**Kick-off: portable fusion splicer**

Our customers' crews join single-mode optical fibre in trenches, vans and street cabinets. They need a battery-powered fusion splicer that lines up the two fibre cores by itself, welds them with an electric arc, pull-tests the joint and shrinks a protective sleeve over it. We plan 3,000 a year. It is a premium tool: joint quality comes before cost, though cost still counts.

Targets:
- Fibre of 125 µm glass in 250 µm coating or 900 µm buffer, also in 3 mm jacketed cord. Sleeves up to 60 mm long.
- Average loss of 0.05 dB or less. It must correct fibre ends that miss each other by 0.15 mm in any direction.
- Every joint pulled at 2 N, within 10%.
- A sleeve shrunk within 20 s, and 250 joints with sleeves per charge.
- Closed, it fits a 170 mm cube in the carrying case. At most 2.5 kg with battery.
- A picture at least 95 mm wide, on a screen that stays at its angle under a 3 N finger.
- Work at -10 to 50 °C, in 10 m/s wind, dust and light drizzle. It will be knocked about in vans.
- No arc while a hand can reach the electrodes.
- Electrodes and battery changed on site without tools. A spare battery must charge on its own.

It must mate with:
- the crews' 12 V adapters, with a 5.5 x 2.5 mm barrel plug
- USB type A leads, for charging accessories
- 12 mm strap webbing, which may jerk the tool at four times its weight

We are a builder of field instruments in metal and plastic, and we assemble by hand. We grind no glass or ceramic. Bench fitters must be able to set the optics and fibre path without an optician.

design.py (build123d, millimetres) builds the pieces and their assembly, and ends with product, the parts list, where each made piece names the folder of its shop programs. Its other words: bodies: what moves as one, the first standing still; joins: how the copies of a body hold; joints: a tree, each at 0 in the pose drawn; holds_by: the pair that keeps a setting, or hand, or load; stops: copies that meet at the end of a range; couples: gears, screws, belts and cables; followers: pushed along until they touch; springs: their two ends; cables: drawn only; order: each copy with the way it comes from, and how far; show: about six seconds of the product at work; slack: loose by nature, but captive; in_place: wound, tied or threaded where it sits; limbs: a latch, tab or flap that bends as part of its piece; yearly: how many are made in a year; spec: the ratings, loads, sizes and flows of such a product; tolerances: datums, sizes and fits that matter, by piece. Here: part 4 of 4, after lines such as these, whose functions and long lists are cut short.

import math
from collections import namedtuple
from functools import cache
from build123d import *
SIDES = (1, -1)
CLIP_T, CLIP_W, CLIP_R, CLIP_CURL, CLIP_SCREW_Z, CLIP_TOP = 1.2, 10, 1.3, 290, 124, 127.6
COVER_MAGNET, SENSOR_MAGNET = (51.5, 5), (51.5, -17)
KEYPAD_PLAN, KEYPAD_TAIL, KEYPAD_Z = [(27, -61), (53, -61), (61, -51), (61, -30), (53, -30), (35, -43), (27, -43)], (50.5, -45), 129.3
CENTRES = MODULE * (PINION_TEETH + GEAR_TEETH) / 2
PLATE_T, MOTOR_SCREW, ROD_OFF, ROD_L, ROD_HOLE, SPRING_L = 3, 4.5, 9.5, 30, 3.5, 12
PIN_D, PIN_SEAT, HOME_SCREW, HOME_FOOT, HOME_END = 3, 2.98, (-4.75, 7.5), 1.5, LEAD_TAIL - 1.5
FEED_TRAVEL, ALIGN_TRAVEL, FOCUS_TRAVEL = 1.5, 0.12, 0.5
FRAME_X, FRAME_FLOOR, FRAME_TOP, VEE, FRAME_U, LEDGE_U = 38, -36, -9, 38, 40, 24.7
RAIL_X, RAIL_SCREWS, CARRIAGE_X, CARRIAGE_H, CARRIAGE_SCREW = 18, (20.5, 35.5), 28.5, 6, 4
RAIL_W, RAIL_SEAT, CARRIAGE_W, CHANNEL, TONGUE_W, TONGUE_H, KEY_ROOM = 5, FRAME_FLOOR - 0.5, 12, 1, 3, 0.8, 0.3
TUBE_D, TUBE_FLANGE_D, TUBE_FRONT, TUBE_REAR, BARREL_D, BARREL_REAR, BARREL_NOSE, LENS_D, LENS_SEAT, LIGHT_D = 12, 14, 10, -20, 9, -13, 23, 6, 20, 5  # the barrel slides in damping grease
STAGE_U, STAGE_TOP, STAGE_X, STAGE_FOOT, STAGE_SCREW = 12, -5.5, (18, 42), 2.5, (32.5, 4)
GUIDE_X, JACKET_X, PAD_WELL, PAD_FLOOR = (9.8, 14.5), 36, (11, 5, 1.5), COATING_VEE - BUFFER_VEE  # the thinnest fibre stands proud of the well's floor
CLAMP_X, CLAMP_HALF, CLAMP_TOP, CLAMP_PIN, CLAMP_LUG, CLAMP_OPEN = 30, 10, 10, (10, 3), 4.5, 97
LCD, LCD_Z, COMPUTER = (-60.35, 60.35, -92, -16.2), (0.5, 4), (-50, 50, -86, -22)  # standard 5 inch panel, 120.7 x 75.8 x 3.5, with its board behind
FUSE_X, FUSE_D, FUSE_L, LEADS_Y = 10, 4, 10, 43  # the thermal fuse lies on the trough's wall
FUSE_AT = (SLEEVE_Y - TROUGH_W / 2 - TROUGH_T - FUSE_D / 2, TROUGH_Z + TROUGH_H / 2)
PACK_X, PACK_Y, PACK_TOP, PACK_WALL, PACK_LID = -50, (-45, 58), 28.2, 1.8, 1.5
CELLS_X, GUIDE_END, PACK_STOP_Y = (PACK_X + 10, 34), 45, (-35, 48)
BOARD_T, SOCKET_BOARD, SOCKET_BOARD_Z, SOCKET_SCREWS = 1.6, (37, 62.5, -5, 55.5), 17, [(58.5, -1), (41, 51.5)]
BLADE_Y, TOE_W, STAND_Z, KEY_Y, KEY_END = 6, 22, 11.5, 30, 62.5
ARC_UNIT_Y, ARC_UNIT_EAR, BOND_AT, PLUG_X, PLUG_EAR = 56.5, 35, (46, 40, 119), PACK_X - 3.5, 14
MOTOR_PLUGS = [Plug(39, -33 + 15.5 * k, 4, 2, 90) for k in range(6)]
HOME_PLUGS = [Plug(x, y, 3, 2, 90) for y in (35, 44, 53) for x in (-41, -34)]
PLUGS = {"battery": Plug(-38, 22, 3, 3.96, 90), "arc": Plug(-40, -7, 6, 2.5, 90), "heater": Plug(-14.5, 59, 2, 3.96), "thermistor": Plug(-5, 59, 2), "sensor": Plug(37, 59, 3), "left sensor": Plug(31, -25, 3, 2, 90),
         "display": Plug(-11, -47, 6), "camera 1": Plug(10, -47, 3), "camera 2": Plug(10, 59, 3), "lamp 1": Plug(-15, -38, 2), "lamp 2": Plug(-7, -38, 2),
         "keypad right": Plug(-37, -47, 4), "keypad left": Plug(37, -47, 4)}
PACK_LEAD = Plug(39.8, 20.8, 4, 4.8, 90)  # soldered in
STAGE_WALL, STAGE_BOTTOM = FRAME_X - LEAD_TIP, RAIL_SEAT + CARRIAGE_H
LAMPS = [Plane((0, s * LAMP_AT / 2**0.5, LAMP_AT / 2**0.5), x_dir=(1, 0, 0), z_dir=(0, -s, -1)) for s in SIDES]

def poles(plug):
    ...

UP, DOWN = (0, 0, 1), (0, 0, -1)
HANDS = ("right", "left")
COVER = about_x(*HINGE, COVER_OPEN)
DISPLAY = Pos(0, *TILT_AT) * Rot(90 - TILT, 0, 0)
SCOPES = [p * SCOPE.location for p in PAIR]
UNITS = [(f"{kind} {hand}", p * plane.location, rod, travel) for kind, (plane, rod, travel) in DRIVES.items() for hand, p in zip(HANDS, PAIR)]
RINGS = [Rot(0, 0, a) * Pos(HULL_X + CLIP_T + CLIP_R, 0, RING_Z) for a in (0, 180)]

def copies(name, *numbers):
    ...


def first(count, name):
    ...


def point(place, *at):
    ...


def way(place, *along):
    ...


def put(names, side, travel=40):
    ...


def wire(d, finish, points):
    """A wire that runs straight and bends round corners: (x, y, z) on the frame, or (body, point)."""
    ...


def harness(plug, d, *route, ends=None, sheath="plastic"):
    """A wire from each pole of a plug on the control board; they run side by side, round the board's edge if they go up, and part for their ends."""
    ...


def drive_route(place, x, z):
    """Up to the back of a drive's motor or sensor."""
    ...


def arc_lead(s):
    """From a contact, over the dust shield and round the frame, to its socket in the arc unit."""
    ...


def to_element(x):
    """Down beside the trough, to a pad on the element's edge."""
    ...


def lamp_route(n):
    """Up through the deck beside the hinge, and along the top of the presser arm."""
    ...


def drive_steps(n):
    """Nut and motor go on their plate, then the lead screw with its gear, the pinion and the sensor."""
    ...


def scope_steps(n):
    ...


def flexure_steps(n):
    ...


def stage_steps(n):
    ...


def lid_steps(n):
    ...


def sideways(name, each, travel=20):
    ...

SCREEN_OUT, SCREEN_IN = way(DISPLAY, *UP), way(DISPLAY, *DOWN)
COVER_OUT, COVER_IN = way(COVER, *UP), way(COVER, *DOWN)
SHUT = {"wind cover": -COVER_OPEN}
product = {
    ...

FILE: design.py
    "cables": [
        *harness(PLUGS["battery"], 1.8, (0, BLADE_Y, 34), (PLUG_X - 1, BLADE_Y, 34), (PLUG_X - 1, BLADE_Y, STAND_Z + 6)),
        *harness(PLUGS["arc"], 1.2, (50, ARC_UNIT_Y - 4, 80), ends=[[(x, ARC_UNIT_Y + 2 * k - 4, 105) for x in (45, 30)] for k in range(5)]
                 + [[(BOND_AT[0] + 10.5, BOND_AT[1], z) for z in (110, BOND_AT[2] - 0.3)]]),  # the last wire bonds the deck
        *[wire(1.4, "red PTFE", arc_lead(s)) for s in SIDES],  # rated 10 kV
        *harness(PLUGS["heater"], 1.2, (10, 46, 90), (0, LEADS_Y - 0.5, 115), (0, LEADS_Y - 0.5, FUSE_AT[1]), ends=[[(FUSE_X - 4, *FUSE_AT), (FUSE_X, *FUSE_AT)], to_element(-24)], sheath="PTFE"),
        wire(1.2, "red PTFE", [(FUSE_X + FUSE_L, *FUSE_AT), *to_element(24)]),
        *harness(PLUGS["thermistor"], 0.6, (6, 46, 90), (0, LEADS_Y + 0.8, 115), (0, LEADS_Y + 0.8, FUSE_AT[1] - 1), ends=[to_element(5), to_element(-5)], sheath="PTFE"),
        *harness(PLUGS["sensor"], 0.8, (48, 50, 75), (53, -11, 95), (53, -11, 121), (53, SENSOR_MAGNET[1] + 3, 124)),
        *harness(PLUGS["left sensor"], 0.8, (-62, -20.5, 90), (-62, -20.5, 121.5), (-56, SENSOR_MAGNET[1] - 1, 124)),
        *harness(PLUGS["display"], 0.9, (-13, -52.5, 90), (-4, -47.5, 100), (0, -47.5, 114), *[("display", point(DISPLAY, 0, *at)) for at in ((0, -2), (-8, -0.5), (COMPUTER[3], -0.5))]),
        *[w for n, p in enumerate(SCOPES, 1) for w in harness(PLUGS[f"camera {n}"], 0.8, point(p, 0, 0, TUBE_REAR - 6), point(p, 0, 0, TUBE_REAR - 3))],
        *[w for n in (1, 2) for w in harness(PLUGS[f"lamp {n}"], 0.6, *lamp_route(n))],
        *[w for hand, s in zip(HANDS, SIDES) for w in harness(PLUGS[f"keypad {hand}"], 0.8, *[(s * KEYPAD_TAIL[0], KEYPAD_TAIL[1], z) for z in (110, KEYPAD_Z)])],
        *[w for plug, (_, p, _, _) in zip(MOTOR_PLUGS, UNITS) for w in harness(plug, 0.7, *drive_route(p, CENTRES, -PLATE_T - 19))],
        *[w for plug, (_, p, _, _) in zip(HOME_PLUGS, UNITS) for w in harness(plug, 0.6, *drive_route(p, HOME_SCREW[0], HOME_END))],
        *[wire(1.8, "black plastic" if k % 2 else "red plastic", [(p.X, p.Y, SOCKET_BOARD_Z), (p.X, p.Y, 23), (CELLS_X[1], p.Y, 23)]) for k, p in enumerate(poles(PACK_LEAD))],
        *[wire(1.8, "black plastic" if k else "red plastic", [(x, BLADE_Y + 5 * (k - 1), STAND_Z + 2.5) for x in (PACK_X + 7.5, CELLS_X[0])]) for k in range(3)],
    ],

    "spec": {"size": [144, None, None], "mates": [["USB socket-1", "USB type A"], ["DC socket-1", "DC barrel 5.5 x 2.5"]],
             "volts": 12, "watts": 40, "hot": {"Heating element-1": 200}, "celsius": [-10, 50], "use": "portable, outdoor",
             "loads": [{"on": "Strap clip-1", "newtons": 50, "way": UP, "at": point(RINGS[0], 0, 0, CLIP_R)}],
             "work": [{"drive": f"feed {hand} motor", "by": "motor", "out": f"feed {hand}", "travel": 2 * FEED_TRAVEL, "newtons": 2, "rated": 12} for hand in HANDS]},
    "tolerances": {
        "Frame": {"general": "ISO 2768-mK", "datums": [[0, 35, FRAME_TOP], [CARRIAGE_X, RAIL_W / 2, RAIL_SEAT + 0.2]], "features": [{"at": [s * CARRIAGE_X, 0, RAIL_SEAT], "place": 0.03} for s in SIDES]},
        "Stage": {"general": "ISO 2768-mK", "datums": [[CARRIAGE_X, 0, STAGE_BOTTOM], [CARRIAGE_X, CARRIAGE_W / 2, STAGE_BOTTOM - CHANNEL / 2]],
                  "features": [{"at": [CLAMP_X, 9, STAGE_TOP], "place": 0.03}, {"at": [CLAMP_X, TONGUE_W / 2, STAGE_TOP + TONGUE_H / 2], "place": 0.03}]},
        **{f"Clamp base {hand}": {"general": "ISO 2768-mK", "datums": [[s * CLAMP_X, -9, STAGE_TOP], [s * CLAMP_X, s * TONGUE_W / 2, STAGE_TOP + CHANNEL / 2]],
                                  "features": [{"at": [s * sum(GUIDE_X) / 2, 0.7, 0], "place": 0.03}, {"at": [s * (CLAMP_X - 3), 1.2, PAD_FLOOR], "place": 0.03}]} for hand, s in zip(HANDS, SIDES)}},
    "order": [
        {"put": ["Deck-1"]}, put([*first(2, "Deck magnet"), *first(2, "Gate pad"), "Keypad right-1", "Keypad left-1", "Grommet-1"], UP, 10), put(["Cover sensor-1", "Left cover sensor-1"], DOWN),
        {"group": "display", "steps": [
            {"put": ["Bezel-1"]}, put(["Screen gasket-1"], SCREEN_OUT, 10), put(["Touch glass-1"], SCREEN_OUT, 10), *[put([name], SCREEN_IN, 15) for name in ("Panel tape-1", "Screen-1")],
            *[{"group": f"hinge {n}", "steps": [{"put": [f"Hinge knuckle-{n}"]}, put([f"Torque hinge shaft-{n}", f"Torque hinge barrel-{n}"], (-s, 0, 0), 16)]} for n, s in enumerate(SIDES, 1)],
            *[put([f"@hinge {n}"], SCREEN_IN, 20) for n in (1, 2)], put(["Display back-1"], SCREEN_IN, 15), put(first(6, "Display screw"), SCREEN_IN, 15)]},
        put(["@display"], DOWN, 30), put(first(4, "Knuckle screw"), DOWN, 12),
        {"group": "module", "steps": [
            {"put": ["Frame-1"]}, *[put([f"Scope tube-{n}"], way(p, *DOWN), 16) for n, p in enumerate(SCOPES, 1)], *[step for n in range(3, 7) for step in drive_steps(n)],
            put(first(2, "Stop pin"), DOWN, 15), *scope_steps(1), *scope_steps(2), *flexure_steps(1), *flexure_steps(2), put(["Dust shield-1"], UP, 15), *stage_steps(1), *stage_steps(2),
            {"put": first(2, "Groove bed"), "in_place": "poured"}, put(first(2, "V-groove"), UP, 10), put(first(4, "Holder shim"), UP, 10),
            *[{"group": f"holder {n}", "steps": [{"put": [f"Electrode holder-{n}"]}, put([f"Insert-{n}", f"Contact-{n}"], UP, 8)]} for n in (1, 2)],
            *[put([f"@holder {n}"], UP, 12) for n in (1, 2)], put(first(4, "Holder screw"), UP, 12)]},
        put(["@module"], DOWN, 40), put(first(2, "Frame screw") + first(2, "Front frame screw"), UP, 12),
        *lid_steps(1), *lid_steps(2), *[put(first(2, name), UP, 12) for name in ("Electrode", "Electrode cap", "Thumb screw")],
        put(["Arc unit-1", "Bonding tag-1"], DOWN, 30), put([*first(2, "Arc unit screw"), "Bonding screw-1"], DOWN, 12),
        {"group": "heater", "steps": [
            {"put": ["Heater housing-1"]}, put(["Heater grommet-1", "Heater felt-1"], UP, 20),
            *[put(first(count, name), UP, 20) for count, name in ((1, "Heating element"), (1, "Heater trough"), (2, "Trough screw"), (1, "Thermal fuse"), (2, "Heater anvil"), (2, "Anvil screw"))]]},
        put(["@heater"], UP, 15), put(first(2, "Heater screw"), UP, 25),
        {"group": "heater lid", "steps": [{"put": ["Heater lid-1"]}, put(first(2, "Heater cushion") + first(4, "Heater magnet"), DOWN, 10), put(first(2, "Heater pad"), DOWN, 5)]},
        put(["@heater lid"], UP, 15), *sideways("Heater pin", 1, 8),
        {"group": "arm", "steps": [
            {"put": ["Presser arm-1"]}, *[put([f"Lamp-{n}"], way(COVER * p.location, *DOWN), 8) for n, p in enumerate(LAMPS, 1)],
            put(first(2, "Presser"), COVER_OUT, 18), put(first(2, "Presser spring"), COVER_OUT, 5)]},
        {"group": "cover", "steps": [
            {"put": ["Wind cover-1"]}, put(["Cover label-1", "Cover bar-1"], COVER_OUT, 5), put(first(2, "Wind pad") + first(4, "Cover magnet"), COVER_IN, 8),
            put(["@arm"], COVER_IN, 30), put(first(2, "Arm screw"), COVER_IN, 15)]},
        put(["@cover"], UP, 15), put(["Hinge pin-1"], (1, 0, 0), 50), *sideways("Hinge screw", 1, 10),
        put(["Shell-1"], DOWN, 60), put(["Rating plate-1"], (1, 0, 0), 5),
        *[{"group": f"ring {n}", "steps": [{"put": [f"D-ring-{n}"]}, {"put": [f"Strap clip-{n}"], "path": [[0, 0, -5], [-6 * s, 0, 0]]}]} for n, s in enumerate(SIDES, 1)],
        *[put([f"@ring {n}"], (s, 0, 0), 20) for n, s in enumerate(SIDES, 1)], *sideways("Clip screw", 1),
        put(["Bumper right-1"], (1, 0, 0), 30), put(["Bumper left-1"], (-1, 0, 0), 30), *sideways("Eye bush", 2, 8), *sideways("Bumper screw", 2),
        put(["Control board-1"], DOWN, 10), put(first(4, "Board screw"), DOWN, 12),
        {"group": "base", "steps": [{"put": ["Base-1"]}, put(["Battery plug-1"], UP, 50), put(first(2, "Stand screw"), UP, 50)]},
        put(["@base"], DOWN, 10), put(first(4, "Base screw"), DOWN, 60),
        {"group": "sockets", "steps": [{"put": ["Socket board-1"]}, put(["DC socket-1", "USB socket-1", "Charge lamp-1"], UP, 10)]},
        {"group": "battery", "steps": [
            {"put": ["Battery case-1"]}, {"put": ["Battery socket-1"], "path": [[3, 0, 0], [0, 0, 25]]}, {"put": ["@sockets"], "path": [[-3, 0, 0], [0, 0, 20]]},
            put(first(2, "Socket screw"), UP, 20), put(["Cell pack-1"], UP, 25), put(["Battery lid-1"], UP, 5)]},
        put(["@battery"], (1, 0, 0), 125), put(["Boot-1"], DOWN, 70),
        *[put(copies("Eye bush", k, k + 1), (s, 0, 0), 8) for k, s in ((5, 1), (7, -1))], *sideways("Boot screw", 2),
    ],
    "show": [
        {"move": {f"clamp {hand}": 90 for hand in HANDS}, "seconds": 0.6}, {"move": {f"clamp {hand}": 0 for hand in HANDS}, "seconds": 0.6},
        {"move": {**SHUT, "tilt": 20}, "seconds": 1},
        {"move": {f"feed {hand} motor": -1800 for hand in HANDS}, "seconds": 0.8},
        {"move": {"align right motor": 120, "align left motor": -120, "focus right motor": 500, "focus left motor": -500}, "seconds": 0.5}, {"light": True, "seconds": 0.7},
        {"move": {"wind cover": 0, **{f"feed {hand} motor": 0 for hand in HANDS}}, "seconds": 1},  # the screws retreat, and the springs pull on the joint
        {"move": {"heater lid": 90}, "seconds": 0.6}, {"move": {"heater lid": 0}, "seconds": 0.6},
    ],
}
